A university robotics laboratory studies clinical breast examination and needs a tool for the end of its seven-axis collaborative arm. Today an examiner's hands set the pressure, and no two trials compare. The group wants a five-finger radial palpation end effector: five fingers close together round the breast and press toward one centre, while each can also move alone. The skin should meet something soft, whose firmness can be changed and whose contact can be read finger by finger.

Volunteers lie within reach of it, so it has to stay gentle when the control computer does not behave. It works indoors, in a dry room. The laboratory has its own technicians and writes its own control software. It expects to adjust and repair the tool itself.

| Need | Target or limit |
|---|---|
| Volume | 2 a year |
| Arm flange | ISO 9409-1-50-7-M6: 50 mm bolt circle, seven M6, 6 mm dowel, 63 mm register |
| Mass | 4.0 kg wanted; the arm allows 5 kg |
| Circle through the contact points | closes to 55 mm or less, opens to 210 mm or more |
| Direction of push | adjustable by 8° under power while a 100 mm circle is held |
| Free depth, contacts to fixed structure | at least 200 mm |
| Swept circle | at most 650 mm |
| Working force | 10 N at all five contacts together, held for 5 minutes |
| Force at one contact if the computer fails | at most 30 N |
| Closing gaps within reach of a hand | at least 25 mm, or at most 30 N |
| Supplies on the arm | 24 V, 200 W; clean air, 0 to 60 kPa |
| Stop or loss of power | contacts go soft; fingers can be pushed open by hand |
| Cleaning | skin-contact surfaces come off without tools |
| Cost | £7,000 a tool for parts and shop work; £500 for tooling |

**Design reasoning**

**Two motions for each finger**

Going from a 55 mm to a 210 mm circle moves each contact 78 mm. A finger that only tilts could do that, but then every radius has one angle of push, and the brief wants 8° of choice at 100 mm. So each finger gets a radial slide and a tilt. With 46 mm of slide and a tip hinge 289 mm above the tilt axis, the lean can change by about asin(46/289) = 9° while the tip stays where it is.

The 289 mm comes from the free depth. The tilt axis has to lie under the top plate, where its slide hangs, and the tips must still clear that plate by 200 mm when they lean. The price is leverage. With the tip swung up, 10 N acts 315 mm above the axis and asks 3.2 N m of the tilt.

For the slides I consider five motors with lead screws. A screw of 2 mm lead on a 7 mm pitch diameter climbs at 5°. Friction of 0.15 holds up to 8.5°, so it locks, and nobody could push the fingers open after a stop. One ring that moves all five, like an iris, needs one motor and keeps them centred; each finger still moves alone by its tilt.

**The iris**

Each bar lies on the ring 128 mm off centre and is pinned to its slider. Turning the ring 15.5° draws the pin from radius 203 to 157 mm. The fully open end is the hard one: there a slider moves 251 mm per radian, so five tips ask 5 × 10 × 0.251 = 12.6 N m. I estimate 14.3 N m with rolling friction.

If the bars simply slid in keys, friction of 0.2 would raise 12.6 to at least 12.6 × tan 62.3°/tan 51° = 19.4 N m. So each bar runs on two ball-bearing rollers, 92 mm apart, with flanges that hold its lips captive. A 12-tooth pinion drives a sector of a 129-tooth inner wheel. A servo rated at 1.8 N m then gives 1.8 × 10.75 × 0.95 = 18.4 N m. I size on rated torque, because the force is held for minutes.

A thin-section bearing could carry the ring. With a 256 mm bore and an 8 mm square section it would be about 0.4 kg of steel. Five acetal rollers round the rim and five small bearings below do the work for less mass and money. One post is eccentric by 0.5 mm and takes out the play.

**Keeping a tall finger from jamming**

The tip force acts some 270 mm above the slide. On a plain slide 41 mm long, 10 N becomes a pair of 66 N forces, and their friction at 0.2 is 26 N: it jams. A size 9 ball guide takes 12 N m static against about 7.6 N m here. It hides in an aluminium C-rail that also stiffens the 3 mm top plate. Bars and rails are both C-sections 35 mm wide with 1 mm walls, 8 and 10 mm high, sawn from 6063 extrusion.

The finger is an aluminium channel, 18 × 16 × 1 mm. At a slot near its foot, 26 N at the tip puts about 60 MPa in it. It turns on two flanged bearings. A 7 mm crank, 23 mm below the axis, works a slotted lever with a ratio of 30/7 = 4.3 in mid swing, where it is least. A servo rated at 1 N m, which its driver holds to 0.85, gives 0.85 × 4.3 × 0.9 = 3.3 N m after 10% loss, against the 3.2 needed. Bearings round each horn and on the pinion leave the servos torque only.

**When the computer is wrong**

As the iris shuts, two ball plungers hold each pin in the outer end of a track in its slider. They press 12 N each at 31°, so the pin lets go from 2 × 12 × tan 31° = 14 N; they are set to stay under 18 N. The pin then rolls inward alone for the full stroke, and opening the iris clicks it home.

The detent can't protect against a tilt, because the open slider meets its stop almost at once. There each servo's own driver stores a current limit, the iris's at rated torque. The crank's ratio rises to 7.6 at the stops, and a tip swung fully up has a lever of only 289 × cos 37.5° = 229 mm against a push along its own axis. At the rated 1 N m it could get 7.6/0.229 = 33 N, so each tilt is limited to 0.85 N m. That leaves 28 N there, and 0.85 × 7.6/0.289 = 22 N on a tip square to its finger. Without that setting it would be three and a half times as much, so every one is checked with a spring balance.

**Soft tips and air**

A silicone dome 24 mm across, with a 1.5 mm wall, covers an air chamber. At 60 kPa its 21 mm bore carries 21 N, twice the working force. A hand-turned M28 × 1 ring clamps the dome and lets it off for washing. The tip's angle is set by hand on a friction hinge: five more servos would add about 0.3 kg high up, and their price.

A manifold in the base has a normally open valve and a transducer for each tip. A feed valve exhausts the gallery when it loses power, so every stop vents the tips. Two stop channels each cut the drive supply through their own switch. Air lines run inside the fingers. Lines and servo leads hang in slack loops below, long enough for slide and tilt.

**Making two a year**

Nothing here earns tooling except one small dome mould. The flared brackets and the struts are printed in PA12, because milling them would turn most of a block into chips. The brackets' bearing and post seats are reamed or bored afterwards. Flat parts are cut from sheet: acrylic base and ring, acetal sector and hub plate, aluminium top plate. Posts, rollers and studs are turned; sliders and hangers are milled from 6061. Servos, bearings, guides, valves and fittings are bought.

The adapter, six pillars and base plate go on the flange first, then electrics and manifold, then brackets, struts, ring and posts. The top plate is built on the bench with rails, sliders and fingers, and lowered on to the posts. The bars slide in last, from outside. For service, a finger comes off by two screws with the iris shut.

**Check against the brief**

- Volume: met; only the dome needs a mould.
- Flange: met, with seven M6 screws and a 6 mm dowel on a 50 mm circle, and a 63 H7 register.
- Mass: 2.49 kg frame, 0.47 ring, 0.23 bars, 0.88 sliders and 0.50 fingers make an estimated 4.6 kg. The 4.0 kg target is missed; the 5 kg limit is met. I know no cheap way to lose 0.6 kg: will the laboratory accept it?
- Contact circle: met, 45 to 240 mm. With the iris shut and the fingers upright the tips would collide, so software must coordinate the two motions.
- Direction of push: met, 9° at 100 mm.
- Free depth: met, about 225 mm over the screw heads at full inward tilt.
- Swept circle: met, 579 mm over the bars' outer corners. It limits their length.
- Working force: the iris meets it on rated torque. At 0.85 N m a tilt has 3.3 N m for the 3.2 needed, on a guessed loss of 10%, so whether it holds 10 N is to be tested, and so is five minutes of heating.
- Force after a computer fault: met by the sums with the tool upright, missed with it on its side. The iris gives about 18 N along the slide. With the tip swung fully up and the finger at its outward tilt stop, that is 18/cos(37.5° + 14°) = 29 N along the tip's own axis. A tilt gives at most 0.85 × 7.6/0.229 = 28 N, at its stop with the tip swung fully up. On its side, a slider and its finger weigh in with (0.88 + 0.50)/5 × 9.81 = 2.7 N, and the iris's 29 N becomes (18 + 2.7)/cos(37.5° + 14°) = 33 N. So the plungers must be set to let go below 15.9 N instead of 18. To be confirmed on each tool.
- Closing gaps: missed, so hands stay out while the drives have power. Between the bars the gap is met: each ends 133 mm inward of its pin, which leaves 1.5 + 25 × sin 72° = 25 mm to the next bar at the inner stop. A bar 25 mm longer would come within 1.5 mm, with about 18.4/0.184 = 100 N. With the iris open the bar still covers its inner roller. Outward, a finger comes within about 13 mm of the plate's rounded bore, and only software keeps the force there under 30 N. The bore's radius must grow by 12 mm, so rails and guides move outward on longer sliders; mass and stiffness have to be worked out anew. That still leaves about 16 mm between a finger at its outward tilt stop and its slider's nose, and 121 − 105 = 16 mm between each strut and its tilt servo with the iris open: guards must keep hands out of both, and their shape has to be worked out round the moving fingers, leads and air lines.
- Supplies: met. Six servos at full stall would draw 2 + 5 × 1.2 = 8 A, or 192 W, which valves and logic bring close to 200 W; the stored current limits keep them well below that. The tips need no more than 60 kPa.
- Stop: the tips vent, met. There are no brakes, but the effort to push the fingers open is to be tested.
- Cleaning: met, the dome and its clamping ring come off by hand.
- Cost: not costed, so not shown. Before release, parts and shop work must be priced against £7,000 and the dome mould against £500. Printed brackets, sawn extrusion, one iris motor and hand-set tips serve it.

Another weakness still open is stiffness. I estimate that a tip gives about 6 mm under 10 N, mostly in the top plate, and the encoders don't see it. The pinion may shift 1.4 mm on its printed bracket at full load. Both need measuring. About 1 mm of that shift toward the tool's axis would take the gears' contact ratio from 1.5 to 1, so its direction has to be worked out, and the bracket stiffened if it goes that way. A stiffer plate would cost mass that I have already overspent: how far may a tip give? The laboratory has yet to say.

The model that follows doesn't have the wider bore or the guards yet, and release waits for them.

design.py (build123d, millimetres) builds the pieces and their assembly, and ends with product, the parts list, where each made piece names the folder of its shop programs. Its other words: bodies: what moves as one, the first standing still; joins: how the copies of a body hold; joints: a tree, each at 0 in the pose drawn; stops: copies that meet at the end of a range; loops: pins that close a linkage; couples: gears, screws, belts and cables; cables: drawn only; order: each copy with the way it comes from, and how far; show: about six seconds of the product at work; stands: false if it is held, hung or bolted down; mounted: what a wall, door or bench holds; part_of: the larger machine; carries: the load of its use; yearly: how many are made in a year; spec: the ratings, loads, sizes and flows of such a product; drives: what moves each axis; tools: tool points with their payload. Part 1 of 4:

FILE: design.py
"""Five-finger radial palpation end effector for the flange of a collaborative arm.

A servo turns the iris ring. Five bars run on rollers on the ring and are pinned to five sliders, which hang on ball guides in the
radial rails under the top plate. Each slider carries a finger with an inflatable tip, and a servo that tilts it by a crank.
A ball detent holds each pin in its slider, and lets go if that finger is blocked while the iris shuts.
"""
from functools import cache
from math import acos, asin, atan2, cos, degrees, hypot, pi, radians, sin, tan

from build123d import *


# ---- Layout. A station is one finger's plane: x runs outward, y counter-clockwise.
FINGERS = 5
PITCH = 360 / FINGERS
FINGER_ANGLES = [-90 + PITCH * k for k in range(FINGERS)]
POST_ANGLES = [a + PITCH / 2 for a in FINGER_ANGLES]
MANIFOLD_ANGLE, DRIVE_ANGLE, BOARD_ANGLE = POST_ANGLES[1:4]
CLEAR = {2.2: 2.4, 3: 3.4, 4: 4.5, 5: 5.5, 6: 6.6}
TAP_DRILL = {3: 2.5, 4: 3.3, 5: 4.2, 8: 6.8}
WASHER = {3: (3.2, 7, 0.5), 4: (4.3, 9, 0.8), 5: (5.3, 15, 1.2)}  # bore, outside, thickness
NUT = {3: (5.5, 2.4, 4), 4: (7, 3.2, 5)}  # lock nuts: across flats, height of the hexagon, whole height
THIN_NUT, CLIP = (8, 2.5), (4, 9, 0.7)  # M5; an E-clip's groove, outside and thickness
BEARING = {"624": (4, 13, 5, 6.9), "695": (5, 13, 4, 7.6), "MR105": (5, 10, 4, 7), "6700": (10, 15, 4, 11.7),  # bore, outside, width, inner ring
           "6704": (20, 27, 4, 22.3), "6801": (12, 21, 5, 14.9), "6803": (17, 26, 5, 19.9)}
BEARING_FLANGE = (15, 1)  # of an F695
EDGE = 0.3  # lead-in on seats and shaft ends
PLASTIC_PRESS, METAL_PRESS, BEARING_PRESS = 0.08, 0.02, 0.01  # how much smaller a seat is than what is pressed into it; a bearing in metal, M7
SLIP = 0.02  # the play of a bearing's seat that goes together by hand
MILL_R, PIN_D, SUNK_HEAD_D = 3.5, 3, 6.72  # a milled inside corner; the small dowels; the head of a countersunk M3

# ---- Adapter and basket. The arm's flange is ISO 9409-1-50-7-M6.
ADAPTER_D, ADAPTER_Z, ADAPTER_H = 92, 2, 18  # the flange screws reach to z = 0
REGISTER_D, REGISTER_H, FLANGE_PCD, DOWEL_D = 63.015, 5, 50, 6  # the middle of 63 H7, and less deep than the 6 that the flange stands out
ADAPTER_FLOOR, ADAPTER_POCKET_D, ADAPTER_BORE, ADAPTER_GROOVE = 10, 69, 37, (10, 7.5)
FLANGE_HOLES = [(FLANGE_PCD / 2 * cos(k * pi / 4), FLANGE_PCD / 2 * sin(k * pi / 4)) for k in range(8)]  # the first takes the dowel
PILLARS, PILLAR_PCD, PILLAR_D, PILLAR_BORE = 6, 78, 11, CLEAR[4]
PILLAR_SEAT_D, PILLAR_SPIGOT = 7, (6.95, 1.8)  # each end enters a seat
BASE_Z, BASE_T, BASE_BORE = 61, 5, 62
BASE_AT_STRUT, BASE_AT_BRACKET = (133, 22), (144, 25)  # the ends of its flats
DECK = BASE_Z + BASE_T
WINDOW_R, WINDOWS = 90, [(50, (162, 234, 306)), (26, (59, 337))]  # diameter and angles
HUB_D, HUB_T = 96, 3
HUB_NIP, HUB_WASHER = 0.01, (4.3, 12, 1)  # how far the two plates are squeezed before the washer lands on the pillar
BRACKET_R, BRACKET_H, BRACKET_BACK, BRACKET_WALL, BOSS_D, BOSS_H = 135, 86, -7, 12, 26, 13
BRACKET_ROWS = [(0, 46, 8), (12, 41, 9), (30, 35, 12), (46, 31, 17), (58, 29, 24), (67, 28, 34), (73, 27, 47)]  # height, width, reach of the horn
BRACKET_ROOM = [(13, 33, 5.5), (30, 28, 8.5), (46, 24, 13.5), (58, 22, 20), (68, 21, 30), (76, 20, 41), (82.5, 20, 43)]
BRACKET_SCREW_Y, INSERT = 15, {3: (4, 4), 4: (5.6, 8)}  # an insert's hole and length
BRACKET_PEG_Y, PEG_D, PEG_H = 6, 4, 3  # pegs place the brackets and the keys; the diameter is their hole's
STRUT_R, STRUT_T, STRUT_H = 126, 10, 101
STRUT_ROWS = [(0, 40), (11, 40), (57, 20), (STRUT_H - 4, 16), (STRUT_H, 11)]  # height, width
STRUT_RIB = (10, 3, 1)  # across the foot's outer face: height, width, how far it stands out
STRUT_POCKET, STRUT_SKIN = [(16, 32), (57, 14.5), (86, 11.5)], 2.4
BARREL_D, BARREL_L, BARREL_Z, STRUT_SCREW_Y = 6, 38, 7.5, 8

# ---- Ring and posts
POST_R, POST_D, POST_TOP, POST_ECCENTRIC, POST_SLEEVE = 190, 17, 196, 0.5, (19, 8)
POST_SHOULDER_D, HEX_AF, HEX_H, COLLAR_D, COLLAR_RECESS = 11.5, 17, 12, 27, 2
POST_NECK_D, POST_THREAD, POST_SLEEVE_BORE, COLLAR_ROOM = 14, 13, 16.5, (22, 16)
POST_SEATS, PILOT_H, POST_PINCH = (9, 8), 2.5, 0.8  # the reamed holes in bracket and top plate; how far the spigot ends inside its boss
SEAT_D, SEAT_T, SEAT_STEP, BOSS_WASHER = 20, 2, (11, 0.5), (5.3, 15, 2)
ROLLER_Z, ROLLER_H, ROLLER_D, ROLLER_LIP_D, ROLLER_LIP_H, ROLLER_BORE = DECK + BRACKET_H + 1, 22, 26, 30, 2.3, 13.6
RIM_Z, RIM_H, RIM_R, RIM_WALL, RIM_LEDGE = 160, 12, POST_R - ROLLER_D / 2, 3, 3
RING_T, RING_BORE_R = 4, 128
RING_Z, RING_TOP, RING_R = RIM_Z + RIM_H - RING_T, RIM_Z + RIM_H, RIM_R - RIM_WALL - 0.4
EAR_R, EAR_D, EAR_ANGLES = 166, 11, (29, 45, 61)
SUPPORT_Z, SUPPORT_X = RING_Z - BEARING["624"][1] / 2, STRUT_T / 2 + 1

# ---- Servos: a low-profile case, measured from its output axis, and a standard one that is deeper
SERVO_W, SERVO_ENDS, SERVO_H, IRIS_SERVO_DEEPER = 20, (-10, 30.5), 26, 12
TAB_Z, TAB_T, TAB_OUT = 19, 2.5, 7
TAB_HOLES = [(x, y) for y in (-13.75, 34.25) for x in (-5, 5)]  # the standard 48 x 10 pattern
SERVO_BOSS, SERVO_LEAD, SHAFT_D, SHAFT_ENDS, SHAFT_THREAD = (13, 2), (-10, 25, 5), 6, (16, 31.7), 6.5
SPLINE, SPLINE_PLAY, SPLINE_MOUTH = (25, 5.9, 5.4), 0.04, 6.4  # the standard 25-tooth servo spline: teeth, tip and root diameter; a hub's play and lead-in
HUB_Z, HUB_FLOAT, HUB_BORE = SERVO_H + SERVO_BOSS[1] + 0.2, 0.2, 7.5  # a hub floats between the case and the washer on the shaft's end
SPLINE_L = SHAFT_ENDS[1] - HUB_FLOAT - HUB_Z
HORN_TOP, HORN_FLANGE, CRANK_R = 34, (22, 1), 7
TILT_SERVO, IRIS_SERVO = (0.85, 3), (1.8, 5.4)  # at the stored current limit and at stall, N m
PILOT_29, PILOT_22, BRITTLE_PILOT_22 = 2.3, 1.7, 1.9  # for tapping screws: in nylon, and in resin and PETG

# ---- Ring drive
MODULE, WHEEL_TEETH, PINION_TEETH, SHIFT, BACKLASH, WHEEL_ADDENDUM = 2, 129, 12, 0.3, 0.2, 1.2
PINION_R = MODULE * (WHEEL_TEETH - PINION_TEETH) / 2
PINION_T, PINION_L, PINION_SHOULDERS = 12, 31, (14, 20)  # its teeth; with its shaft; the diameters over its two bearings
SECTOR_GAPS, SECTOR_R, SECTOR_SCREW_R, SECTOR_T = range(-2, 8), 156, 151, 12
SECTOR_Z = RING_Z - SECTOR_T
SECTOR_SCREW_ANGLES, HOME_ANGLE, MAGNET_D, MAGNET_H = (-5, 7, 20), 13, 4, 10
MAGNET_SEAT_D, MAGNET_SEAT_H = MAGNET_D + 0.2, MAGNET_H + 0.1  # the drive ring shuts the magnet in
STOP_PIN_R, STOP_PIN, STOP_SLOT_W, OVERTRAVEL = 142, (6, 28), 8.5, 0.2  # the pin's diameter and length; degrees past the range
PINION_Z = RING_Z - 0.5 - PINION_L
DRIVE_Z, HOUSING_D, HOUSING_TOP, HOUSING_BORE, CRADLE_T, HOME_ARM_T = PINION_Z - HUB_Z, 35, SECTOR_Z - 1.5, 18, 7, 4
HOME_AT = (SECTOR_SCREW_R * cos(radians(HOME_ANGLE)) - PINION_R, SECTOR_SCREW_R * sin(radians(HOME_ANGLE)))
HOME_L, HOME_GAP = 25, 1.5
DRIVE_BACK_T, POWDER_HOLE_D, POWDER_HOLES = 2, 5, (17, 62)  # the wall that closes the drive bracket's back, and the heights of its two holes
TOE_L, TOE_T, TOE_W = 30, 6, (20, 12)  # the drive bracket's toe: from peg to peg, its height, its widths at root and end
DRIVE_PEGS, DRIVE_PEG_SEAT, DRIVE_PEG_PLAY, DRIVE_PEG_H, DRIVE_PEG_LEAD = (0, -TOE_L), PILLAR_SEAT_D, 0.1, 4.5, 0.5

# ---- Bars, rails and sliders
BAR_OFFSET, BAR_ANGLE = 128, 51  # where a bar passes nearest to the axis, from its finger's plane
IRIS_RANGE = (-15.5, 0)  # from where the tips nearly meet to where the fingers still stand well off the plate's edge
PIVOT_R, PIVOT_S = BAR_OFFSET / cos(radians(BAR_ANGLE)), BAR_OFFSET * tan(radians(BAR_ANGLE))
SLIDE_RANGE = [BAR_OFFSET / cos(radians(BAR_ANGLE + a)) - PIVOT_R for a in IRIS_RANGE]
BAR_RANGE = [BAR_OFFSET * tan(radians(BAR_ANGLE + a)) - PIVOT_S for a in IRIS_RANGE]
TRACK_W, TRACK_MOUTH, TRACK_WALL = 35, 21, 1  # bars and rails are lengths of extruded slide rail
TRACK_INSIDE = TRACK_W - 2 * TRACK_WALL
BAR_Z, BAR_H, BAR_ENDS, BAR_HOLE = 177, 8, (-133, 92), (44, 4)  # with the iris shut, a bar's inner end stays 25 from the next bar
BAR_SEAMS = (-30, 2, 0.3)  # two grooves along the inner half, over the lips' edges: where they end, width and depth
KEY_ENDS, KEY_W, KEY_T, KEY_BOSS_H = (30, 143), 22, 3, 0.8
KEY_ROLLERS, KEY_SCREW, KEY_PEGS, KEY_WINDOW = (42, 134), 96, (53, 106), (59, 89, 13)  # places along the bar
TYRE_D, TYRE_LIP, STUD_HEAD, STUD_PILOT = TRACK_MOUTH - 0.2, 0.5, 0.5, (6, 2)
TYRE_FLANGE_D, TYRE_PLAY, TYRE_FLARE = 25, 0.4, 0.2  # the bar's lips run between two flared flanges, with this much play each way
TOP_Z, TOP_T, TOP_BORE, TOP_NOTCH = 217, 3, 250, (3, 4)
TOP_BORE_ROUND = 1  # on the edge that the fingers come near
LONG_POINT, SHORT_POINT, TOP_WAIST, TOP_SLOT = (230, 14), (205, 10), (184, 60), 3
TOP_RELIEFS, RELIEF_DEPTH, RELIEF_R = {0: [(168, 62), (208, 20)], PITCH / 2: [(129, 50), (157, 9)]}, 2, 6.5  # by angle from the finger: radius and half width
RAIL_H, RAIL_ENDS, RAIL_SCREWS, STOP_L = 10, (126, 260), (130.5, 162.5, 222.5), 11
RAIL_Z, RAIL_FLOOR = TOP_Z - RAIL_H, TOP_Z - TRACK_WALL
GUIDE_ENDS, GUIDE_SECTION, GUIDE_PITCH, GUIDE_H = (135, 230), (9, 5.5), 20, 10  # a miniature ball guide of size 9
GUIDE_PINS, GUIDE_PIN_L = [(r, (GUIDE_SECTION[0] + PIN_D) / 2) for r in (145, 214)], 5  # the guide is pushed against two dowels
CARRIAGE_SIZE, CARRIAGE_THREAD = (41, 20, 7.8), 3  # the long block of size 9, with its M3 holes at 15 x 16
CARRIAGE_HOLES = [(x, y) for x in (-8, 8) for y in (-7.5, 7.5)]
SLIDER_Z, SLIDER_W, NOSE_T = 187, 23, 5.5
SLIDER_NOSE, SLIDER_HEEL = -80.5, 12  # along the rail, from the pivot
SLIDER_WAIST, SLIDER_TAPER, HEEL_NOTCH = (-6.5, 8), (-58, -53), 5  # the sides of its waist, the slanted end of it, and a notch between the outer screws
CARRIAGE_SCREW_L, CARRIAGE_ENGAGED = 20, CARRIAGE_THREAD - 0.5  # the screws end short of the carriage's thread
SLIDER_H = RAIL_FLOOR - GUIDE_H - SLIDER_Z
NOSE_COLUMNS, NOSE_ROWS, NOSE_END = (-76, -61), (4.5, 14.5), -56.5
NOSE_SCREWS, NOSE_PINS = list(zip(NOSE_COLUMNS, NOSE_ROWS)), list(zip(NOSE_COLUMNS, NOSE_ROWS[::-1]))
PIVOT_SEATS, SPACER_D, PIN_NECK_D, PIN_FOOT, PIN_FLATS = (2, 12), 7, 9, (16, 1.5), 14  # the heights of the pin's two bearings in the slider
BACKING, BACKING_BOSS_H = (20, 2.5), 1.7  # the plate under the bar's web

# ---- Force limiter. Two opposed ball plungers hold the pin's hardened spacer in the outer end of a track in the slider. They press 12 N each at
# 31 degrees, and let go at 14 to 18 N on that finger as the iris shuts. The pin then rolls inward alone, and clicks home when the iris opens fully.
RELEASE_L, RELEASE_W, RELEASE_SLOT, RELEASE_PLAY = 48, BEARING["MR105"][1] + 0.05, 8, 0.1  # the track is longer than the iris's stroke
PLUNGER_L, PLUNGER_BALL, PLUNGER_STROKE = 9, 2.5, 0.8  # M4
PLUNGER_X, PLUNGER_Y, PLUNGER_Z = -2.4, SPACER_D / 2 + 0.1, (sum(PIVOT_SEATS) + BEARING["MR105"][2]) / 2

# ---- Fingers. Heights run along the finger from its tilt axis.
SERVO_R, SERVO_Z, MID_LEAN, TILT = 94.5, 165, -1.5, 15  # the tilt servo's output; the middle of the tilt and its swing each way
LEANS = [MID_LEAN if k == 2 else 3.5 for k in range(FINGERS)]
CRANK_DROP, DIE_SIZE, DIE_PLAY, BUSH = 23, (11, 10, 4.3), 0.06, (6, 3.1, 4.7)  # from the tilt axis down to the servo's output
AXLE_AT = (CRANK_DROP * sin(radians(MID_LEAN)), CRANK_DROP * cos(radians(MID_LEAN)))
HANGER_HALF_W, HANGER_T, HANGER_RING_R, HANGER_BORE, HANGER_PIN_L, LUG_R = 8.5, 4, 15.3, 24, 8, 4.5
HORN_Y = HORN_TOP - SERVO_H / 2
LEVER_Y, IDLER_Y = (HORN_Y + 0.5, HORN_Y + 4.5), (-0.5, 2.5)  # the faces of the foot's two cheeks
FOOT_R, FOOT_BRIDGE, FOOT_PLUG_TOP, PRONG_T, LEVER_L, TILT_STOP = 9.5, (8, 13), 37, 4, 39, 15.5
BEAM_W, BEAM_D, BEAM_T, BEAM_ENDS = 18, 16, 1, (17, 281)
SLOT_W, SLOT_L, SLOT_TOP, SLOT_PITCH, SLOTS, LONG_SLOT = 9, 16, 257, 24.5, 8, (54.5, 29)
FOOT_SCREWS, FOOT_SCREW_X, FOOT_SCREW_D, KNUCKLE_SCREW = (21.5, 33), 2.2, 3.1, 273
SLEEVE_D, SLEEVE_T, SLEEVE_TOP, SLEEVE_MITRE = BEAM_W - 2 * BEAM_T, 0.75, 231, 55
SLEEVE_X = BEAM_D / 2 - BEAM_T - SLEEVE_D / 2
BAND_AT, BAND_H, BAND_T, BAND_EAR, BAND_SCREW_X = (82, 212), 16, 2.5, 15, 11.2
BAND_SLIT, BAND_LUG_H, BAND_NUT_SUNK = 3, 6, 2
TIP_AT, TIP_RISE, TIP_SWING = 289, 2.5, 35
KNUCKLE_R, KNUCKLE_W, KNUCKLE_PLUG, LUG_T = 6.5, 15, 14, 6
CUP_ROWS = [(8.5, 6.4), (12, 9.3), (17.5, 12.7), (23, 14.7)]  # distance from the hinge, radius
CUP_MOUTH, CUP_ROOM_R, CUP_HEEL = 27.8, 10.5, 6  # the sealing face, the chamber and the lug's rear flat
STEM_X, STEM_L, STEM_LEAN, STEM_D, STEM_BORE, BARB_LEAN = 20, 52, 11, (10, 8), 2.5, 25
RETAINER_D, RETAINER_END = 30, 30.8
RING_THREAD, RING_RELIEF = (28, 1), (26.4, 28.2, 1.5)  # M28 x 1; the diameters of its reliefs in cup and retainer, and their width
DOME_D, DOME_T, DOME_CROWN = 24, 1.5, 43
DOME_FLANGE, DOME_SQUEEZE = (26.6, 2), 0.4

# ---- Electrics and air
BOARD_R, BOARD_SIZE, BOARD_T, BOARD_CORNER, BOARD_LIFT = 78, (68, 100), 1.6, 3, 8
BOARD_HOLES = [(x, y) for x in (-29.5, 29.5) for y in (-45.5, 45.5)]
SERVO_HEADERS = [(28, -22 + 11.5 * k) for k in range(FINGERS + 1)]
HEADERS = {  # the middle of each keyed header on the board
    "supply": (27, -35), "bus": (-28, -34), "home": (-27.5, -23.5), f"valve {FINGERS + 1}": (-19, 44.7),
    **{f"servo {k}": spot for k, spot in enumerate(SERVO_HEADERS)},
    **{f"valve {k + 1}": (-27.5, -17.3 + 12.4 * k) for k in range(FINGERS)},
    **{f"pressure {k + 1}": (-27.5, -11.1 + 12.4 * k) for k in range(FINGERS)}}
COMB_X, COMB_LEAD_Z, COMB_T, COMB_FOOT, LEAD_D, SUPPLY_D = 13, 31, 4, (6.5, 4), 2.5, 5
SOCKET_R, SOCKET_D = 68, 12
MANIFOLD_R, MANIFOLD_SIZE, PORT_PITCH = 90, (30, 90, 22), 13
*PORTS, FEED_PORT = [PORT_PITCH * (k - FINGERS / 2) for k in range(FINGERS + 1)]
VALVE_X, SENSOR_X, GALLERY_Z, OUTLET_Z, CHAMBER_Z, PORT_THREAD, VALVE_THREAD = -8.2, 4.6, 5, 12.5, 10.5, 5, 8
GALLERY_D, OUTLET_D, PORT_DEPTH, INLET_HOLE = 3.5, 2.5, 7, 12
VALVE_SEAT_D, VALVE_SEAL, VALVE_SEAL_Z, VALVE_BORE = 5.2, (3.5, 1), 8.6, 1.8  # the O-ring on a cartridge's nose: bore and cord
HEAD_SEAL_CORD, SEAL_RECESS = 1, (2.4, 0.8)  # an O-ring under each valve and transducer; its recess is so much wider than the thread, and so deep
MANIFOLD_HOLES, MANIFOLD_RELIEF = [(8, -40.5), (11, PORT_PITCH)], (-3.5, (-36, 7.5), 8)  # the pocket under the outlets: its back, its ends and its height
VALVE_SIZE, VALVE_COLLAR, SENSOR_SIZE, SENSOR_STUD, BARB_L = (10, 22), (12, 1), (10, 24), 4.5, 8

UP = (Align.CENTER, Align.CENTER, Align.MIN)
DOWN = (Align.CENTER, Align.CENTER, Align.MAX)


def polar(r, angle):
    return r * cos(radians(angle)), r * sin(radians(angle))


def turned(point, angle):
    """A point of a station, in the plan of the whole tool."""
    return polar(hypot(*point), degrees(atan2(point[1], point[0])) + angle)


def on_bar(s, angle):
    """The point s along the bar of the station at angle."""
    return turned((BAR_OFFSET, -s), angle + BAR_ANGLE)


def span(x, y, z):
    """A block between the given limits."""
    return Pos(x[0], y[0], z[0]) * Solid.make_box(x[1] - x[0], y[1] - y[0], z[1] - z[0])


def both(size):
    return -size / 2, size / 2


def section(points, plane=Plane.XZ):
    """A sketch through the given corners."""
    with BuildSketch(plane) as outline:
        with BuildLine():
            Polyline(*points, close=True)
        make_face()
    return outline.sketch


def hollow_corners(sketch):
    """The inside corners of an outline, which a mill leaves round."""
    face = sketch.face()
    return [v for v in face.vertices() if sum(face.is_inside(Vector(v) + Vector(polar(0.1, a))) for a in range(5, 360, 15)) > 12]


def flank(teeth, radius, thickness):
    """Half the angle that an involute tooth takes up at radius."""
    pitch_r = MODULE * teeth / 2
    base_r = pitch_r * cos(radians(20))
    involute = lambda a: tan(a) - a
    return degrees(thickness / 2 / pitch_r + involute(radians(20)) - involute(acos(min(base_r / radius, 1))))


def spline_points(play=0):
    """The corners of a servo's spline, or with play of the hole that takes it."""
    teeth, *diameters = SPLINE
    return [polar((diameters[k % 2] + play) / 2, 180 / teeth * k) for k in range(2 * teeth)]


def crank_angle(tilt):
    """How far the horn is turned for a finger that is tilted so far from the middle."""
    return tilt + degrees(asin(CRANK_DROP * sin(radians(tilt)) / CRANK_R))


def die_drop(tilt):
    """How far the die then lies from the tilt axis."""
    return CRANK_DROP * cos(radians(tilt)) + CRANK_R * cos(radians(crank_angle(tilt) - tilt))


EAR_SPOTS = [polar(EAR_R, a + b) for a in FINGER_ANGLES for b in EAR_ANGLES]
KEY_SPOTS = [on_bar(s, a) for a in FINGER_ANGLES for s in (KEY_ROLLERS[0], KEY_SCREW)]
PEG_SPOTS = [on_bar(s, a) for a in FINGER_ANGLES for s in KEY_PEGS]
SECTOR_SPOTS = [polar(SECTOR_SCREW_R, a) for a in SECTOR_SCREW_ANGLES]
PILLAR_SPOTS = [polar(PILLAR_PCD / 2, 360 / PILLARS * k) for k in range(PILLARS)]


# ---------------------------------------------------------------- Basket
ADAPTER_OUTSIDE = [(ADAPTER_D / 2 - 1, 0), (ADAPTER_D / 2, 1), (ADAPTER_D / 2, ADAPTER_H - 1), (ADAPTER_D / 2 - 1, ADAPTER_H)]
ADAPTER_POCKET = [(ADAPTER_POCKET_D / 2 + 0.5, ADAPTER_H), (ADAPTER_POCKET_D / 2, ADAPTER_H - 0.5), (ADAPTER_POCKET_D / 2, ADAPTER_FLOOR), (ADAPTER_BORE / 2, ADAPTER_FLOOR)]
ADAPTER_REGISTER = [(ADAPTER_BORE / 2, REGISTER_H), (REGISTER_D / 2, REGISTER_H), (REGISTER_D / 2, 0.5), (REGISTER_D / 2 + 0.5, 0)]


def make_flange_adapter():
    with BuildPart() as adapter:
        revolve(section(ADAPTER_OUTSIDE + ADAPTER_POCKET + ADAPTER_REGISTER), Axis.Z)
        with Locations(Plane.XY.offset(ADAPTER_FLOOR)):
            with Locations(*FLANGE_HOLES[1:]):
                Hole(CLEAR[6] / 2)
            with Locations(FLANGE_HOLES[0]):
                Hole((DOWEL_D - METAL_PRESS) / 2)
        with BuildSketch():
            Circle((PILLAR_PCD + ADAPTER_GROOVE[0]) / 2)
            Circle((PILLAR_PCD - ADAPTER_GROOVE[0]) / 2, mode=Mode.SUBTRACT)
        extrude(amount=ADAPTER_GROOVE[1], mode=Mode.SUBTRACT)
        with Locations(*[(*p, ADAPTER_H) for p in PILLAR_SPOTS]):
            CounterBoreHole(4 / 2, PILLAR_SEAT_D / 2, PILLAR_SPIGOT[1] + 0.2)
    return adapter.part


def sleeve(outside, bore, length):
    with BuildPart() as tube:
        Cylinder(outside / 2, length, align=UP)
        chamfer(tube.edges().filter_by(GeomType.CIRCLE), EDGE)
        Hole(bore / 2)
    return tube.part


PILLAR_L = BASE_Z - ADAPTER_Z - ADAPTER_H
PILLAR_TOP = BASE_T + HUB_T - HUB_NIP


def pillar_end(length):
    r = PILLAR_SPIGOT[0] / 2
    return [(r - EDGE, -length), (r, EDGE - length), (r, 0), (PILLAR_D / 2, 0)]


def make_pillar():
    """Its upper spigot passes through base plate and hub plate, so that the hub screw's pull goes from metal to metal."""
    lower, upper = ([(0, -length), *pillar_end(length)] for length in (PILLAR_SPIGOT[1], PILLAR_TOP))
    with BuildPart() as pillar:
        revolve(section(lower + [(r, PILLAR_L - z) for r, z in upper[::-1]]), Axis.Z)
        Hole(PILLAR_BORE / 2)
    return pillar.part


def make_base_plate():
    with BuildPart() as plate:
        with BuildSketch() as plan:
            with BuildLine():
                Polyline(*[turned((x, side * y), a + b) for a in FINGER_ANGLES for b, (x, y) in ((0, BASE_AT_STRUT), (PITCH / 2, BASE_AT_BRACKET)) for side in (-1, 1)], close=True)
            make_face()
            fillet(plan.vertices(), 10)
            holes = [
                (BASE_BORE, [(0, 0)]),
                *[(d, [polar(WINDOW_R, a) for a in angles]) for d, angles in WINDOWS],
                (PILLAR_SEAT_D, PILLAR_SPOTS),
                (PEG_D, BASE_PEG_HOLES),
                (DRIVE_PEG_SEAT, DRIVE_PEG_HOLES),
                (INLET_HOLE, [turned((MANIFOLD_R - SENSOR_X, -FEED_PORT), MANIFOLD_ANGLE)]),
                (CLEAR[4], [turned((BRACKET_R, y), a) for a in POST_ANGLES for y in both(2 * BRACKET_SCREW_Y)]),
                (SOCKET_D + 0.3, [polar(SOCKET_R, DRIVE_ANGLE)]),
                (CLEAR[3], BASE_SMALL_HOLES)]
            for d, spots in holes:
                with Locations(*spots):
                    Circle(d / 2, mode=Mode.SUBTRACT)
        extrude(amount=BASE_T)
    return plate.part


BASE_PEG_HOLES = [turned((BRACKET_R, y), a) for a in POST_ANGLES if a != DRIVE_ANGLE for y in both(2 * BRACKET_PEG_Y)]
DRIVE_PEG_HOLES = [polar(BRACKET_R + x, DRIVE_ANGLE) for x in DRIVE_PEGS]
BASE_SMALL_HOLES = ([turned((STRUT_R, y), a) for a in FINGER_ANGLES for y in both(2 * STRUT_SCREW_Y)]
                    + [turned((BOARD_R + x, y), BOARD_ANGLE) for x, y in BOARD_HOLES]
                    + [turned((MANIFOLD_R - x, -y), MANIFOLD_ANGLE) for x, y in MANIFOLD_HOLES])


def make_hub_plate():
    with BuildPart() as plate:
        with BuildSketch():
            Circle(HUB_D / 2)
            Circle(BASE_BORE / 2, mode=Mode.SUBTRACT)
            with Locations(*PILLAR_SPOTS):
                Circle(PILLAR_SEAT_D / 2 + 0.1, mode=Mode.SUBTRACT)
        extrude(amount=HUB_T)
    return plate.part


def horn_section(height, width, reach, back):
    """A level cut through the bracket: a flat back and a rounded nose."""
    side_x = min(BRACKET_BACK + BRACKET_WALL, reach - 3)
    with BuildSketch(Plane.XY.offset(height)) as cut:
        with BuildLine():
            Polyline((side_x, width / 2), (back, width / 2), (back, -width / 2), (side_x, -width / 2))
            Bezier((side_x, -width / 2), ((side_x + reach) / 2, -width / 2), (reach, -width / 4), (reach, 0))
            Bezier((reach, 0), (reach, width / 4), ((side_x + reach) / 2, width / 2), (side_x, width / 2))
        make_face()
    return cut.sketch


SEAT_Z = ROLLER_Z - SEAT_STEP[1] - SEAT_T


def make_bracket(pegged=True):
    """A flared wall whose outer face sweeps out into a horn under the post."""
    post_x = POST_R - BRACKET_R
    with BuildPart() as bracket:
        loft([horn_section(*row, BRACKET_BACK) for row in BRACKET_ROWS])
        with BuildSketch(Plane.XY.offset(BRACKET_H - BOSS_H)):
            with BuildLine():
                Polyline((post_x, BOSS_D / 2), (BRACKET_BACK, BOSS_D / 2 + 1), (BRACKET_BACK, -BOSS_D / 2 - 1), (post_x, -BOSS_D / 2))
                ThreePointArc((post_x, -BOSS_D / 2), (post_x + BOSS_D / 2, 0), (post_x, BOSS_D / 2))
            make_face()
        extrude(amount=BOSS_H)
        loft([horn_section(*row, BRACKET_BACK - 1) for row in BRACKET_ROOM], ruled=True, mode=Mode.SUBTRACT)
        with Locations((post_x, 0, BRACKET_H)):
            CounterBoreHole(POST_SEATS[0] / 2, SEAT_D / 2 + 0.3, DECK + BRACKET_H - SEAT_Z, depth=BOSS_H)
        if pegged:
            with Locations(*[(0, y) for y in both(2 * BRACKET_PEG_Y)]):
                Cylinder(PEG_D / 2 - 0.15, PEG_H, align=DOWN)
            chamfer(bracket.edges().group_by(Axis.Z)[0], 0.5)
        with Locations(*[(0, y) for y in both(2 * BRACKET_SCREW_Y)]):
            Cylinder(INSERT[4][0] / 2, INSERT[4][1] + 2, align=UP, mode=Mode.SUBTRACT)
    return bracket.part


STOP_PIN_Z = RING_Z - 2 - STOP_PIN[1]
CRADLE_Z, IRIS_TAB_TOP = DRIVE_Z + SERVO_H + 0.3, DRIVE_Z + TAB_Z + TAB_T
PINION_BEARINGS = {"6801": PINION_Z + 0.5, "6803": HOUSING_TOP - BEARING["6803"][2]}  # the heights at which they stand
HOUSING_SEATS = {"6801": BEARING["6801"][1] - PLASTIC_PRESS, "6803": BEARING["6803"][1] + SLIP}
TAIL_MOUTH, HOME_ARM_Z = PINION_BEARINGS["6801"] + BEARING["6801"][2] + 1, CRADLE_Z + CRADLE_T - HOME_ARM_T


def make_drive_bracket():
    """The rear bracket. Its housing takes the pinion's two bearings, next to the roller that takes the gears' thrust.
    The iris servo hangs under it, free on the side of its lead. It also holds the stop pin and the home switch.
    The gears twist it about its foot: so its back is closed, and two fitted pegs, one under a toe, key it to the base plate."""
    axis, cradle, top = PINION_R - BRACKET_R, CRADLE_Z - DECK, HOUSING_TOP - DECK
    near, far, home = SERVO_ENDS[0] - TAB_OUT - 1, SERVO_ENDS[1] + TAB_OUT + 1, (axis + HOME_AT[0], HOME_AT[1])
    sides, pin_x = (axis - SERVO_W / 2, axis + SERVO_W / 2), STOP_PIN_R - BRACKET_R
    with BuildPart() as bracket:
        add(make_bracket(pegged=False))
        edge = [(width / 2 + 1, height) for height, width, _ in BRACKET_ROOM]
        with BuildSketch(Plane.YZ.offset(BRACKET_BACK)):
            Polygon(*edge, *[(-y, z) for y, z in edge[::-1]], align=None)
            with Locations(*[(0, z) for z in POWDER_HOLES]):
                Circle(POWDER_HOLE_D / 2, mode=Mode.SUBTRACT)
        extrude(amount=DRIVE_BACK_T)
        with BuildSketch():
            Polygon(*[(BRACKET_BACK, y) for y in both(TOE_W[0])], *[(-TOE_L, -y) for y in both(TOE_W[1])], align=None)
            with Locations((-TOE_L, 0)):
                Circle(TOE_W[1] / 2)
        extrude(amount=TOE_T)
        with Locations(*[(x, 0) for x in DRIVE_PEGS]):
            Cylinder((DRIVE_PEG_SEAT - DRIVE_PEG_PLAY) / 2, DRIVE_PEG_H, align=DOWN)
        chamfer(bracket.edges().group_by(Axis.Z)[0], DRIVE_PEG_LEAD)
        with Locations((axis, 0, cradle)):
            Cone(HOUSING_D / 2 - 3, HOUSING_D / 2, CRADLE_T, align=UP)
        with Locations((axis, 0, top)):
            Cylinder(HOUSING_D / 2, top - cradle - CRADLE_T, align=DOWN)
        add(span((axis, pin_x), both(BOSS_D), (cradle + 1, BRACKET_H - 0.5)))
        add(span(sides, (near, far), (cradle, cradle + CRADLE_T)))
        for ends in ((near, SERVO_ENDS[0] - 0.3), (SERVO_ENDS[1] + 0.3, far)):
            add(span(sides, ends, (IRIS_TAB_TOP - DECK, cradle + CRADLE_T)))
        add(span((sides[1], home[0]), (2 * home[1] - far, far), (HOME_ARM_Z - DECK, HOME_ARM_Z + HOME_ARM_T - DECK)))
        with Locations((*home, HOME_ARM_Z + HOME_ARM_T - DECK)):
            Cylinder(far - home[1], HOME_ARM_T, align=DOWN)
            Hole(CLEAR[5] / 2, HOME_ARM_T)
        with Locations((pin_x, 0, top)):
            Cylinder(STOP_PIN[0] + 2, HOUSING_TOP - STOP_PIN_Z + 4.5, align=DOWN)
            Hole((STOP_PIN[0] - PLASTIC_PRESS) / 2, HOUSING_TOP - STOP_PIN_Z)
        with Locations((axis, 0, top)):
            Hole(HOUSING_BORE / 2, HOUSING_TOP - IRIS_TAB_TOP)
            Hole(BEARING["6801"][1] / 2 + 2 * EDGE, HOUSING_TOP - TAIL_MOUTH)
            for name, z in PINION_BEARINGS.items():
                Hole(HOUSING_SEATS[name] / 2, HOUSING_TOP - z)
        for name, mouth in (("6803", HOUSING_TOP), ("6801", TAIL_MOUTH)):
            with Locations((axis, 0, mouth - DECK)):
                Cone(BEARING[name][1] / 2 - EDGE, BEARING[name][1] / 2 + EDGE, 2 * EDGE, align=DOWN, mode=Mode.SUBTRACT)
        with Locations(*[(axis + x, y, IRIS_TAB_TOP - DECK) for x, y in TAB_HOLES]):
            Cylinder(PILOT_29 / 2, 7.6, align=UP, mode=Mode.SUBTRACT)
    return bracket.part


def make_strut():
    """Carries the ring from below on a small ball bearing."""
    outline = lambda rows: [(w / 2, z) for z, w in rows] + [(-w / 2, z) for z, w in rows[::-1]]
    axle = SUPPORT_Z - DECK
    with BuildPart() as strut:
        extrude(section(outline(STRUT_ROWS), Plane.YZ), amount=STRUT_T / 2, both=True)
        extrude(section(outline(STRUT_POCKET), Plane.YZ.offset(STRUT_T / 2 - STRUT_SKIN)), amount=STRUT_T, dir=(-1, 0, 0), mode=Mode.SUBTRACT)
        with BuildSketch(Plane.XZ), Locations((STRUT_T / 2, STRUT_RIB[0] - STRUT_RIB[1] / 2)):
            Ellipse(STRUT_RIB[2], STRUT_RIB[1] / 2)
        extrude(amount=STRUT_ROWS[0][1] / 2, both=True)
        with BuildSketch(Plane.YZ), Locations((0, axle)):
            Circle(BEARING["624"][3] / 2)
        extrude(amount=SUPPORT_X)
        with BuildSketch(Plane.YZ), Locations((0, axle)):
            Circle(4.3 / 2)
        extrude(amount=STRUT_T, both=True, mode=Mode.SUBTRACT)
        with BuildSketch(Plane.YZ.offset(-STRUT_T / 2)), Locations((0, axle)):
            RegularPolygon(NUT[4][0] / 2 + 0.15, 6, major_radius=False)
        extrude(amount=NUT[4][2], mode=Mode.SUBTRACT)
        with BuildSketch(Plane.XZ), Locations((0, BARREL_Z)):
            Circle(BARREL_D / 2 + 0.1)
        extrude(amount=STRUT_ROWS[0][1], both=True, mode=Mode.SUBTRACT)
        with Locations(*[(0, y) for y in both(2 * STRUT_SCREW_Y)]):
            Cylinder(CLEAR[3] / 2, BARREL_Z + 6, align=UP, mode=Mode.SUBTRACT)
    return strut.part


def make_barrel_nut():
    with BuildPart() as nut:
        Cylinder(BARREL_D / 2, BARREL_L)
        chamfer(nut.edges().filter_by(GeomType.CIRCLE), EDGE)
        with BuildSketch(Plane.XZ), Locations(*[(0, y) for y in both(2 * STRUT_SCREW_Y)]):
            Circle(3 / 2)
        extrude(amount=BARREL_D, both=True, mode=Mode.SUBTRACT)
    return nut.part


# ---------------------------------------------------------------- Posts; z = 0 is the shoulder that stands on the upper bearing
JOURNAL_R, JOURNAL_L, SPIGOT_END = (BEARING["6700"][0] - SLIP) / 2, ROLLER_H - EDGE, POST_PINCH - ROLLER_H - 1 - BOSS_H
POST_Z, SPIGOT_D, PILOT_D = ROLLER_Z + ROLLER_H, POST_SEATS[0] - 0.05, POST_SEATS[1] - 0.03
POST_FOOT = [(JOURNAL_R, 0), (POST_SHOULDER_D / 2, 0), (POST_SHOULDER_D / 2, 1), (POST_D / 2, 1)]
POST_STEP, POST_L, POST_END, HEX_STOCK_D = POST_TOP + COLLAR_RECESS - POST_Z, TOP_Z - POST_Z, TOP_Z + PILOT_H - POST_Z, 19
POST_LOWER = [(SPIGOT_D / 2 - EDGE, SPIGOT_END), (SPIGOT_D / 2, SPIGOT_END + EDGE), (SPIGOT_D / 2, -JOURNAL_L), (JOURNAL_R, 2 * EDGE - JOURNAL_L), *POST_FOOT]
POST_UPPER = [(PILOT_D / 2 - 0.5, POST_END), (PILOT_D / 2, POST_END - 0.5), (PILOT_D / 2, POST_L), (POST_NECK_D / 2, POST_L), (POST_NECK_D / 2, POST_STEP), (POST_D / 2, POST_STEP)]
ECCENTRIC_PROFILE = [(JOURNAL_R - EDGE, SPIGOT_END), (JOURNAL_R, SPIGOT_END + EDGE), *POST_FOOT,
                     (POST_D / 2, POST_L - HEX_H), (HEX_STOCK_D / 2, POST_L - HEX_H), (HEX_STOCK_D / 2, POST_END)]
POST_DRILLED = POST_THREAD + 2.5


def post_ends(y):
    return Location((0, y, POST_END)), Location((0, y, SPIGOT_END), (180, 0, 0))


def make_post():
    """Its pilot centres the top plate. Its spigot ends inside the bracket, so that the lower bolt squeezes boss, seat and inner rings."""
    with BuildPart() as post:
        revolve(section([(0, SPIGOT_END), *POST_LOWER, *POST_UPPER[::-1], (0, POST_END)]), Axis.Z)
        with Locations(*post_ends(0)):
            CounterBoreHole(TAP_DRILL[5] / 2, 5 / 2, POST_THREAD, depth=POST_DRILLED)
    return post.part


def make_eccentric_post():
    """Its spigot and pilot are off centre: a spanner on the hexagon takes the play out of the ring."""
    with BuildPart() as post:
        revolve(section([(0, SPIGOT_END), *ECCENTRIC_PROFILE, (0, POST_END)]), Axis.Z)
        with BuildSketch(Plane.XY.offset(POST_L - HEX_H)):
            Circle(HEX_STOCK_D)
            RegularPolygon(HEX_AF / 2, 6, major_radius=False, mode=Mode.SUBTRACT)
        extrude(amount=HEX_H, mode=Mode.SUBTRACT)
        for d, z, length in ((SPIGOT_D, SPIGOT_END, -JOURNAL_L - SPIGOT_END), (PILOT_D, POST_L, PILOT_H)):
            with BuildSketch(Plane.XY.offset(z)), Locations((0, POST_ECCENTRIC)):
                Circle(HEX_STOCK_D)
                Circle(d / 2, mode=Mode.SUBTRACT)
            extrude(amount=length, mode=Mode.SUBTRACT)
        chamfer(post.edges().group_by(Axis.Z)[-1], EDGE)
        with Locations(*post_ends(POST_ECCENTRIC)):
            CounterBoreHole(TAP_DRILL[5] / 2, 5 / 2, POST_THREAD, depth=POST_DRILLED)
    return post.part


SEAT_BORE = POST_SEATS[0] + 0.1
SEAT_PROFILE = [(SEAT_STEP[0] / 2, SEAT_T + SEAT_STEP[1]), (SEAT_STEP[0] / 2, SEAT_T), (SEAT_D / 2, SEAT_T), (SEAT_D / 2, 0)]


def make_post_seat():
    """Spreads the bolt's load from the lower inner ring over the printed boss."""
    with BuildPart() as seat:
        revolve(section([(0, SEAT_T + SEAT_STEP[1]), *SEAT_PROFILE, (0, 0)]), Axis.Z)
        Hole(SEAT_BORE / 2)
    return seat.part


def make_post_sleeve():
    """A length of rubber tube that keeps dust out of the roller."""
    with BuildPart() as tube:
        Cylinder(POST_SLEEVE[0] / 2, POST_SLEEVE[1], align=UP)
        Hole(POST_SLEEVE_BORE / 2)
    return tube.part


ROLLER_SEAT_R, ROLLER_SEAT_H = (BEARING["6700"][1] - PLASTIC_PRESS) / 2, BEARING["6700"][2]
ROLLER_OUTSIDE = [(ROLLER_D / 2 - 1, 0), (ROLLER_D / 2, 1), (ROLLER_D / 2, ROLLER_H - ROLLER_LIP_H), (ROLLER_LIP_D / 2, ROLLER_H - ROLLER_LIP_H),
                  (ROLLER_LIP_D / 2, ROLLER_H - 1), (ROLLER_LIP_D / 2 - 1, ROLLER_H)]
ROLLER_SEAT = [(ROLLER_SEAT_R + EDGE, 0), (ROLLER_SEAT_R, EDGE), (ROLLER_SEAT_R, ROLLER_SEAT_H), (ROLLER_BORE / 2, ROLLER_SEAT_H)]


def make_roller():
    """Centres the rim; its lip holds the ring down."""
    with BuildPart() as roller:
        revolve(section(ROLLER_OUTSIDE + [(r, ROLLER_H - z) for r, z in ROLLER_SEAT] + ROLLER_SEAT[::-1]), Axis.Z)
    return roller.part


ROLLER_SPACER = (POST_SHOULDER_D, BEARING["6700"][0] + 0.1, ROLLER_H - 2 * ROLLER_SEAT_H)


def make_roller_spacer():
    return sleeve(*ROLLER_SPACER)


COLLAR_H, COLLAR_BORE = TOP_Z - POST_TOP, POST_NECK_D + 0.2
COLLAR_OUTSIDE = [(COLLAR_D / 2 - 2, 0), (COLLAR_D / 2, 2), (COLLAR_D / 2, COLLAR_H - 0.5), (COLLAR_D / 2 - 0.5, COLLAR_H)]
COLLAR_SEAT = [(POST_D / 2 + 0.1 + EDGE, 0), (POST_D / 2 + 0.1, EDGE), (POST_D / 2 + 0.1, COLLAR_RECESS)]


def make_collar():
    with BuildPart() as collar:
        revolve(section(COLLAR_OUTSIDE + [(0, COLLAR_H), (0, COLLAR_RECESS)] + COLLAR_SEAT[::-1]), Axis.Z)
        with Locations((0, 0, COLLAR_H)):
            CounterBoreHole(COLLAR_BORE / 2, COLLAR_ROOM[0] / 2, COLLAR_ROOM[1])
    return collar.part


# ---------------------------------------------------------------- Ring
def make_drive_ring():
    with BuildPart() as ring:
        with BuildSketch():
            Circle(RING_R)
            Circle(RING_BORE_R, mode=Mode.SUBTRACT)
            with Locations(*EAR_SPOTS, *[turned(p, DRIVE_ANGLE) for p in SECTOR_SPOTS]):
                Circle(CLEAR[3] / 2, mode=Mode.SUBTRACT)
            with Locations(*KEY_SPOTS):
                Circle(INSERT[3][0] / 2, mode=Mode.SUBTRACT)
            with Locations(*PEG_SPOTS):
                Circle(PEG_D / 2, mode=Mode.SUBTRACT)
        extrude(amount=RING_T)
    return ring.part


def make_rim():
    """The track for the rollers; the drive ring lies in its rebate."""
    ledge_r = RIM_R - RIM_WALL - RIM_LEDGE
    with BuildPart() as rim:
        with BuildSketch() as plan:
            Circle(RIM_R)
            Circle(ledge_r, mode=Mode.SUBTRACT)
            with Locations(*EAR_SPOTS):
                Circle(EAR_D / 2)
            roots = [v for v in plan.vertices() if abs(hypot(v.X, v.Y) - ledge_r) < 0.01 and min(hypot(v.X - x, v.Y - y) for x, y in EAR_SPOTS) < EAR_D / 2 + 0.01]
            fillet(roots, 3.5)
        extrude(amount=RIM_H)
        with Locations((0, 0, RIM_H)):
            Hole(RIM_R - RIM_WALL, RING_T)
            with Locations(*EAR_SPOTS):
                Hole(3 / 2)
    return rim.part


TOOTH = MODULE * (pi / 2 + 2 * SHIFT * tan(radians(20)))  # the pinion's tooth and the wheel's gap on the pitch circle

def make_gear_sector():
    """Part of an inner wheel about the tool's axis; the ends of its slot meet the stop pin."""
    pitch_r, step = MODULE * WHEEL_TEETH / 2, 360 / WHEEL_TEETH
    radii = (pitch_r - WHEEL_ADDENDUM, pitch_r, pitch_r + (1.25 + SHIFT) * MODULE)
    halves = [flank(WHEEL_TEETH, r, TOOTH + BACKLASH) for r in radii]
    first, last = (SECTOR_GAPS[0] - 1) * step, (SECTOR_GAPS[-1] + 1) * step
    past = OVERTRAVEL - degrees((STOP_SLOT_W - STOP_PIN[0]) / 2 / STOP_PIN_R)
    with BuildPart() as sector:
        with BuildSketch():
            with BuildLine():
                here = polar(radii[0], first)
                for k in SECTOR_GAPS:
                    rise = [polar(r, k * step - h) for r, h in zip(radii, halves)]
                    fall = [polar(r, k * step + h) for r, h in zip(radii, halves)][::-1]
                    Line(here, rise[0])
                    ThreePointArc(*rise)
                    Line(rise[-1], fall[0])
                    ThreePointArc(*fall)
                    here = fall[-1]
                Polyline(here, polar(radii[0], last), polar(SECTOR_R, last))
                ThreePointArc(polar(SECTOR_R, last), polar(SECTOR_R, 0), polar(SECTOR_R, first))
                Line(polar(SECTOR_R, first), polar(radii[0], first))
            make_face()
            with Locations(*SECTOR_SPOTS):
                Circle(3 / 2, mode=Mode.SUBTRACT)
            with BuildLine(mode=Mode.PRIVATE) as travel:
                CenterArc((0, 0), STOP_PIN_R, -IRIS_RANGE[1] - past, IRIS_RANGE[1] - IRIS_RANGE[0] + 2 * past)
            SlotArc(travel.edge(), STOP_SLOT_W, mode=Mode.SUBTRACT)
        extrude(amount=SECTOR_T)
        with Locations((*polar(SECTOR_SCREW_R, HOME_ANGLE), SECTOR_T)):
            Hole(MAGNET_SEAT_D / 2, MAGNET_SEAT_H)
            with Locations((0, 0, -MAGNET_SEAT_H)):
                Cone(0, MAGNET_SEAT_D / 2, 0.3 * MAGNET_SEAT_D, align=DOWN, mode=Mode.SUBTRACT)
    return sector.part


def journal(name, start, end, shoulder_d, fit=-SLIP):
    """A shaft's step for a ball bearing: lead-in, seat and shoulder."""
    r = (BEARING[name][0] + fit) / 2
    return [(r - EDGE, start), (r, start + EDGE), (r, end), (shoulder_d / 2, end)]


def spline_room(top):
    """The hollow of a hub, which takes the servo's spline from below and its screw from above."""
    with BuildPart() as room:
        extrude(section(spline_points(SPLINE_PLAY), Plane.XY), amount=SPLINE_L)
        Cone(SPLINE_MOUTH / 2, 0, SPLINE_MOUTH / 2, align=UP)
        with Locations((0, 0, top)):
            Cylinder(HUB_BORE / 2, top - SPLINE_L, align=DOWN)
    return room.part


PINION_SEATS = {name: z + BEARING[name][2] - PINION_Z for name, z in PINION_BEARINGS.items()}  # the bearings' upper faces
PINION_STEP = PINION_BEARINGS["6803"] - PINION_Z - 1
PINION_HUB = [*journal("6801", 0, PINION_SEATS["6801"] + HUB_FLOAT, PINION_SHOULDERS[0]), (PINION_SHOULDERS[0] / 2, PINION_STEP),
              *journal("6803", PINION_STEP, PINION_SEATS["6803"], PINION_SHOULDERS[1], BEARING_PRESS), (PINION_SHOULDERS[1] / 2, PINION_L - PINION_T)]


def make_pinion():
    """Runs in two ball bearings, so that the servo gives torque only. The upper one is pressed on it on the bench; it then slips from above
    into the housing and the lower bearing, and on to the servo's spline. Its shoulders keep both bearings in."""
    pitch_r, step = MODULE * PINION_TEETH / 2, 360 / PINION_TEETH
    root_r, base_r, tip_r = pitch_r - (1.25 - SHIFT) * MODULE, pitch_r * cos(radians(20)), pitch_r + (1 + SHIFT) * MODULE
    radii = [base_r + (tip_r - base_r) * f for f in (0, 0.15, 0.4, 0.7, 1)]
    halves = [flank(PINION_TEETH, r, TOOTH - BACKLASH) for r in radii]
    radii, halves = [root_r, root_r + 0.4, *radii], [halves[0] + 2, halves[0] + 0.6, *halves]
    with BuildPart() as pinion:
        with BuildSketch(Plane.XY.offset(PINION_L - PINION_T)):
            with BuildLine():
                for k in range(PINION_TEETH):
                    rise = [polar(r, k * step - h) for r, h in zip(radii, halves)]
                    fall = [polar(r, k * step + h) for r, h in zip(radii, halves)][::-1]
                    Spline(*rise)
                    ThreePointArc(rise[-1], polar(tip_r, k * step), fall[0])
                    Spline(*fall)
                    Line(fall[-1], polar(root_r, (k + 1) * step - halves[0]))
            make_face()
        extrude(amount=PINION_T)
        revolve(section([(0, 0), *PINION_HUB, (0, PINION_L - PINION_T)]), Axis.Z)
        add(spline_room(PINION_L), mode=Mode.SUBTRACT)
    return pinion.part


# ---------------------------------------------------------------- Bars, rails, sliders
def track_outline(height):
    """A C-section that opens downward."""
    half = [(TRACK_W / 2, height), (TRACK_W / 2, 0), (TRACK_MOUTH / 2, 0), (TRACK_MOUTH / 2, TRACK_WALL), (TRACK_INSIDE / 2, TRACK_WALL), (TRACK_INSIDE / 2, height - TRACK_WALL)]
    return half + [(-y, z) for y, z in half[::-1]]


def track(ends, height):
    with BuildPart() as c:
        extrude(section(track_outline(height), Plane.YZ.offset(ends[0])), amount=ends[1] - ends[0], dir=(1, 0, 0))
    return c.part


def make_iris_bar():
    with BuildPart() as bar:
        add(track(BAR_ENDS, BAR_H))
        seam_end, seam_w, seam_depth = BAR_SEAMS
        with BuildSketch(Plane.XY.offset(BAR_H)), Locations(*[(BAR_ENDS[0], y) for y in both(TRACK_MOUTH)]):
            SlotCenterToCenter(2 * (seam_end - BAR_ENDS[0]), seam_w)
        extrude(amount=-seam_depth, mode=Mode.SUBTRACT)
        Hole(BEARING["MR105"][0] / 2)
        with Locations((BAR_HOLE[0], 0)):
            Hole(BAR_HOLE[1] / 2)
    return bar.part


RAIL_L, STOP_R = RAIL_ENDS[1] - RAIL_ENDS[0], RAIL_ENDS[1] - STOP_L / 2
RAIL_HOLES = [(r - RAIL_ENDS[0], y, d) for d, spots in ((CLEAR[4], [(r, 0) for r in RAIL_SCREWS]), (CLEAR[2.2], [(STOP_R, 0)]), (PIN_D + 0.1, GUIDE_PINS)) for r, y in spots]


def make_rail():
    """Stiffens a long point of the top plate and covers the ball guide."""
    with BuildPart() as rail:
        add(track((0, RAIL_L), RAIL_H))
        for x, y, d in RAIL_HOLES:
            with Locations((x, y)):
                Hole(d / 2)
    return rail.part


STOP_H = RAIL_H - 2 * TRACK_WALL - 0.4
CARRIAGE_STOP = BAR_OFFSET / cos(radians(BAR_ANGLE + IRIS_RANGE[1] + OVERTRAVEL)) + CARRIAGE_SIZE[0] / 2 + 0.5


def make_rail_stop():
    """Shuts the rail. Its forked tongue stops the carriage just past the open iris, also when the detent has let go."""
    guide_end, guide_w = GUIDE_ENDS[1] + 0.5 - STOP_R, GUIDE_SECTION[0] + 0.6
    with BuildPart() as stop:
        Box(STOP_L, TRACK_INSIDE - 0.6, STOP_H, align=UP)
        chamfer(stop.edges().filter_by(Axis.Z), 0.8)
        add(span((guide_end, 0), both(GUIDE_SECTION[1]), (0, STOP_H)))
        add(span((CARRIAGE_STOP - STOP_R, guide_end + 3), both(guide_w + 4), (0, STOP_H)))
        add(span((CARRIAGE_STOP - STOP_R, guide_end), both(guide_w), (0, STOP_H)), mode=Mode.SUBTRACT)
        with Locations(*[(STOP_L / 2, y) for y in both(12)]):
            Box(3, 2, STOP_H, align=UP, mode=Mode.SUBTRACT)
        with Locations(*[(-STOP_L / 2, y) for y in both(TRACK_INSIDE / 2 + 3)]):
            Box(2 * STOP_L - 8, 9, STOP_H, align=UP, mode=Mode.SUBTRACT)
        Hole(BRITTLE_PILOT_22 / 2)
    return stop.part


KEY_CORNER, KEY_PEG_D, KEY_TOP = 3, PEG_D - 0.05, KEY_T + KEY_BOSS_H


def make_bar_key():
    """Carries the two rollers that run between the bar's lips. x is the place along the bar."""
    start, end, width = KEY_WINDOW
    with BuildPart() as key:
        add(span(KEY_ENDS, both(KEY_W), (0, KEY_T)))
        chamfer(key.edges().filter_by(Axis.Z), KEY_CORNER)
        with Locations(*[(x, 0) for x in KEY_PEGS]):
            Cylinder(KEY_PEG_D / 2, PEG_H, align=DOWN)
        chamfer(key.edges().group_by(Axis.Z)[0], EDGE)
        with BuildSketch(), Locations(((start + end) / 2, 0)):
            SlotOverall(end - start, width)
        extrude(amount=KEY_T, mode=Mode.SUBTRACT)
        with Locations(*[(x, 0, KEY_TOP) for x in KEY_ROLLERS]):
            Cylinder(POST_SHOULDER_D / 2, KEY_BOSS_H, align=DOWN)
            CounterBoreHole(CLEAR[3] / 2, STUD_PILOT[0] / 2, STUD_PILOT[1] + 0.2)
        with Locations((KEY_SCREW, 0)):
            Hole(CLEAR[3] / 2)
    return key.part


STUD_H, STUD_PILOT_R = ROLLER_SEAT_H + STUD_HEAD, STUD_PILOT[0] / 2 - 0.02
STUD_PROFILE = [(STUD_PILOT_R - EDGE, -STUD_PILOT[1]), (STUD_PILOT_R, EDGE - STUD_PILOT[1]), (STUD_PILOT_R, 0.1), (JOURNAL_R - EDGE, 0.1), (JOURNAL_R, 0.1 + EDGE),
                (JOURNAL_R, ROLLER_SEAT_H), (POST_SHOULDER_D / 2, ROLLER_SEAT_H), (POST_SHOULDER_D / 2, STUD_H)]


def make_roller_stud():
    """Clamps a bearing's inner ring to the key; its screw lies sunk in it, under the head of the bar's screw."""
    with BuildPart() as stud:
        revolve(section([(0, -STUD_PILOT[1]), *STUD_PROFILE, (0, STUD_H)]), Axis.Z)
        with Locations((0, 0, STUD_H)):
            CounterSinkHole(CLEAR[3] / 2, SUNK_HEAD_D / 2, counter_sink_angle=90)
    return stud.part


LIP_Z = BAR_Z - RING_TOP - KEY_TOP
TREAD = (LIP_Z - TYRE_PLAY, LIP_Z + TRACK_WALL + TYRE_PLAY)
TYRE_GROOVE = [(TYRE_FLANGE_D / 2, TREAD[1] + TYRE_FLARE), (TYRE_D / 2, TREAD[1]), (TYRE_D / 2, TREAD[0]), (TYRE_FLANGE_D / 2, TREAD[0] - TYRE_FLARE)]
TYRE_OUTSIDE = [(TYRE_FLANGE_D / 2 - EDGE, ROLLER_SEAT_H), (TYRE_FLANGE_D / 2, ROLLER_SEAT_H - EDGE), (TYRE_FLANGE_D / 2, -TYRE_LIP)]
TYRE_SEAT = [(r, ROLLER_SEAT_H - z) for r, z in ROLLER_SEAT]


def make_bar_roller():
    """Its groove holds the bar's lips captive, so that a knock on the bar's end goes into the two rollers."""
    with BuildPart() as tyre:
        revolve(section([*TYRE_OUTSIDE, (ROLLER_BORE / 2, -TYRE_LIP), *TYRE_SEAT[::-1]]), Axis.Z)
        revolve(section(TYRE_GROOVE), Axis.Z, mode=Mode.SUBTRACT)
    return tyre.part


SLIDER_GRIP, BUTTON_CBORE, CLOSE_M3 = CARRIAGE_SCREW_L - CARRIAGE_ENGAGED, 6, 3.2
RELEASE_LAND = (PIVOT_SEATS[0] + BEARING["MR105"][2] + RELEASE_PLAY, PIVOT_SEATS[1] - RELEASE_PLAY)
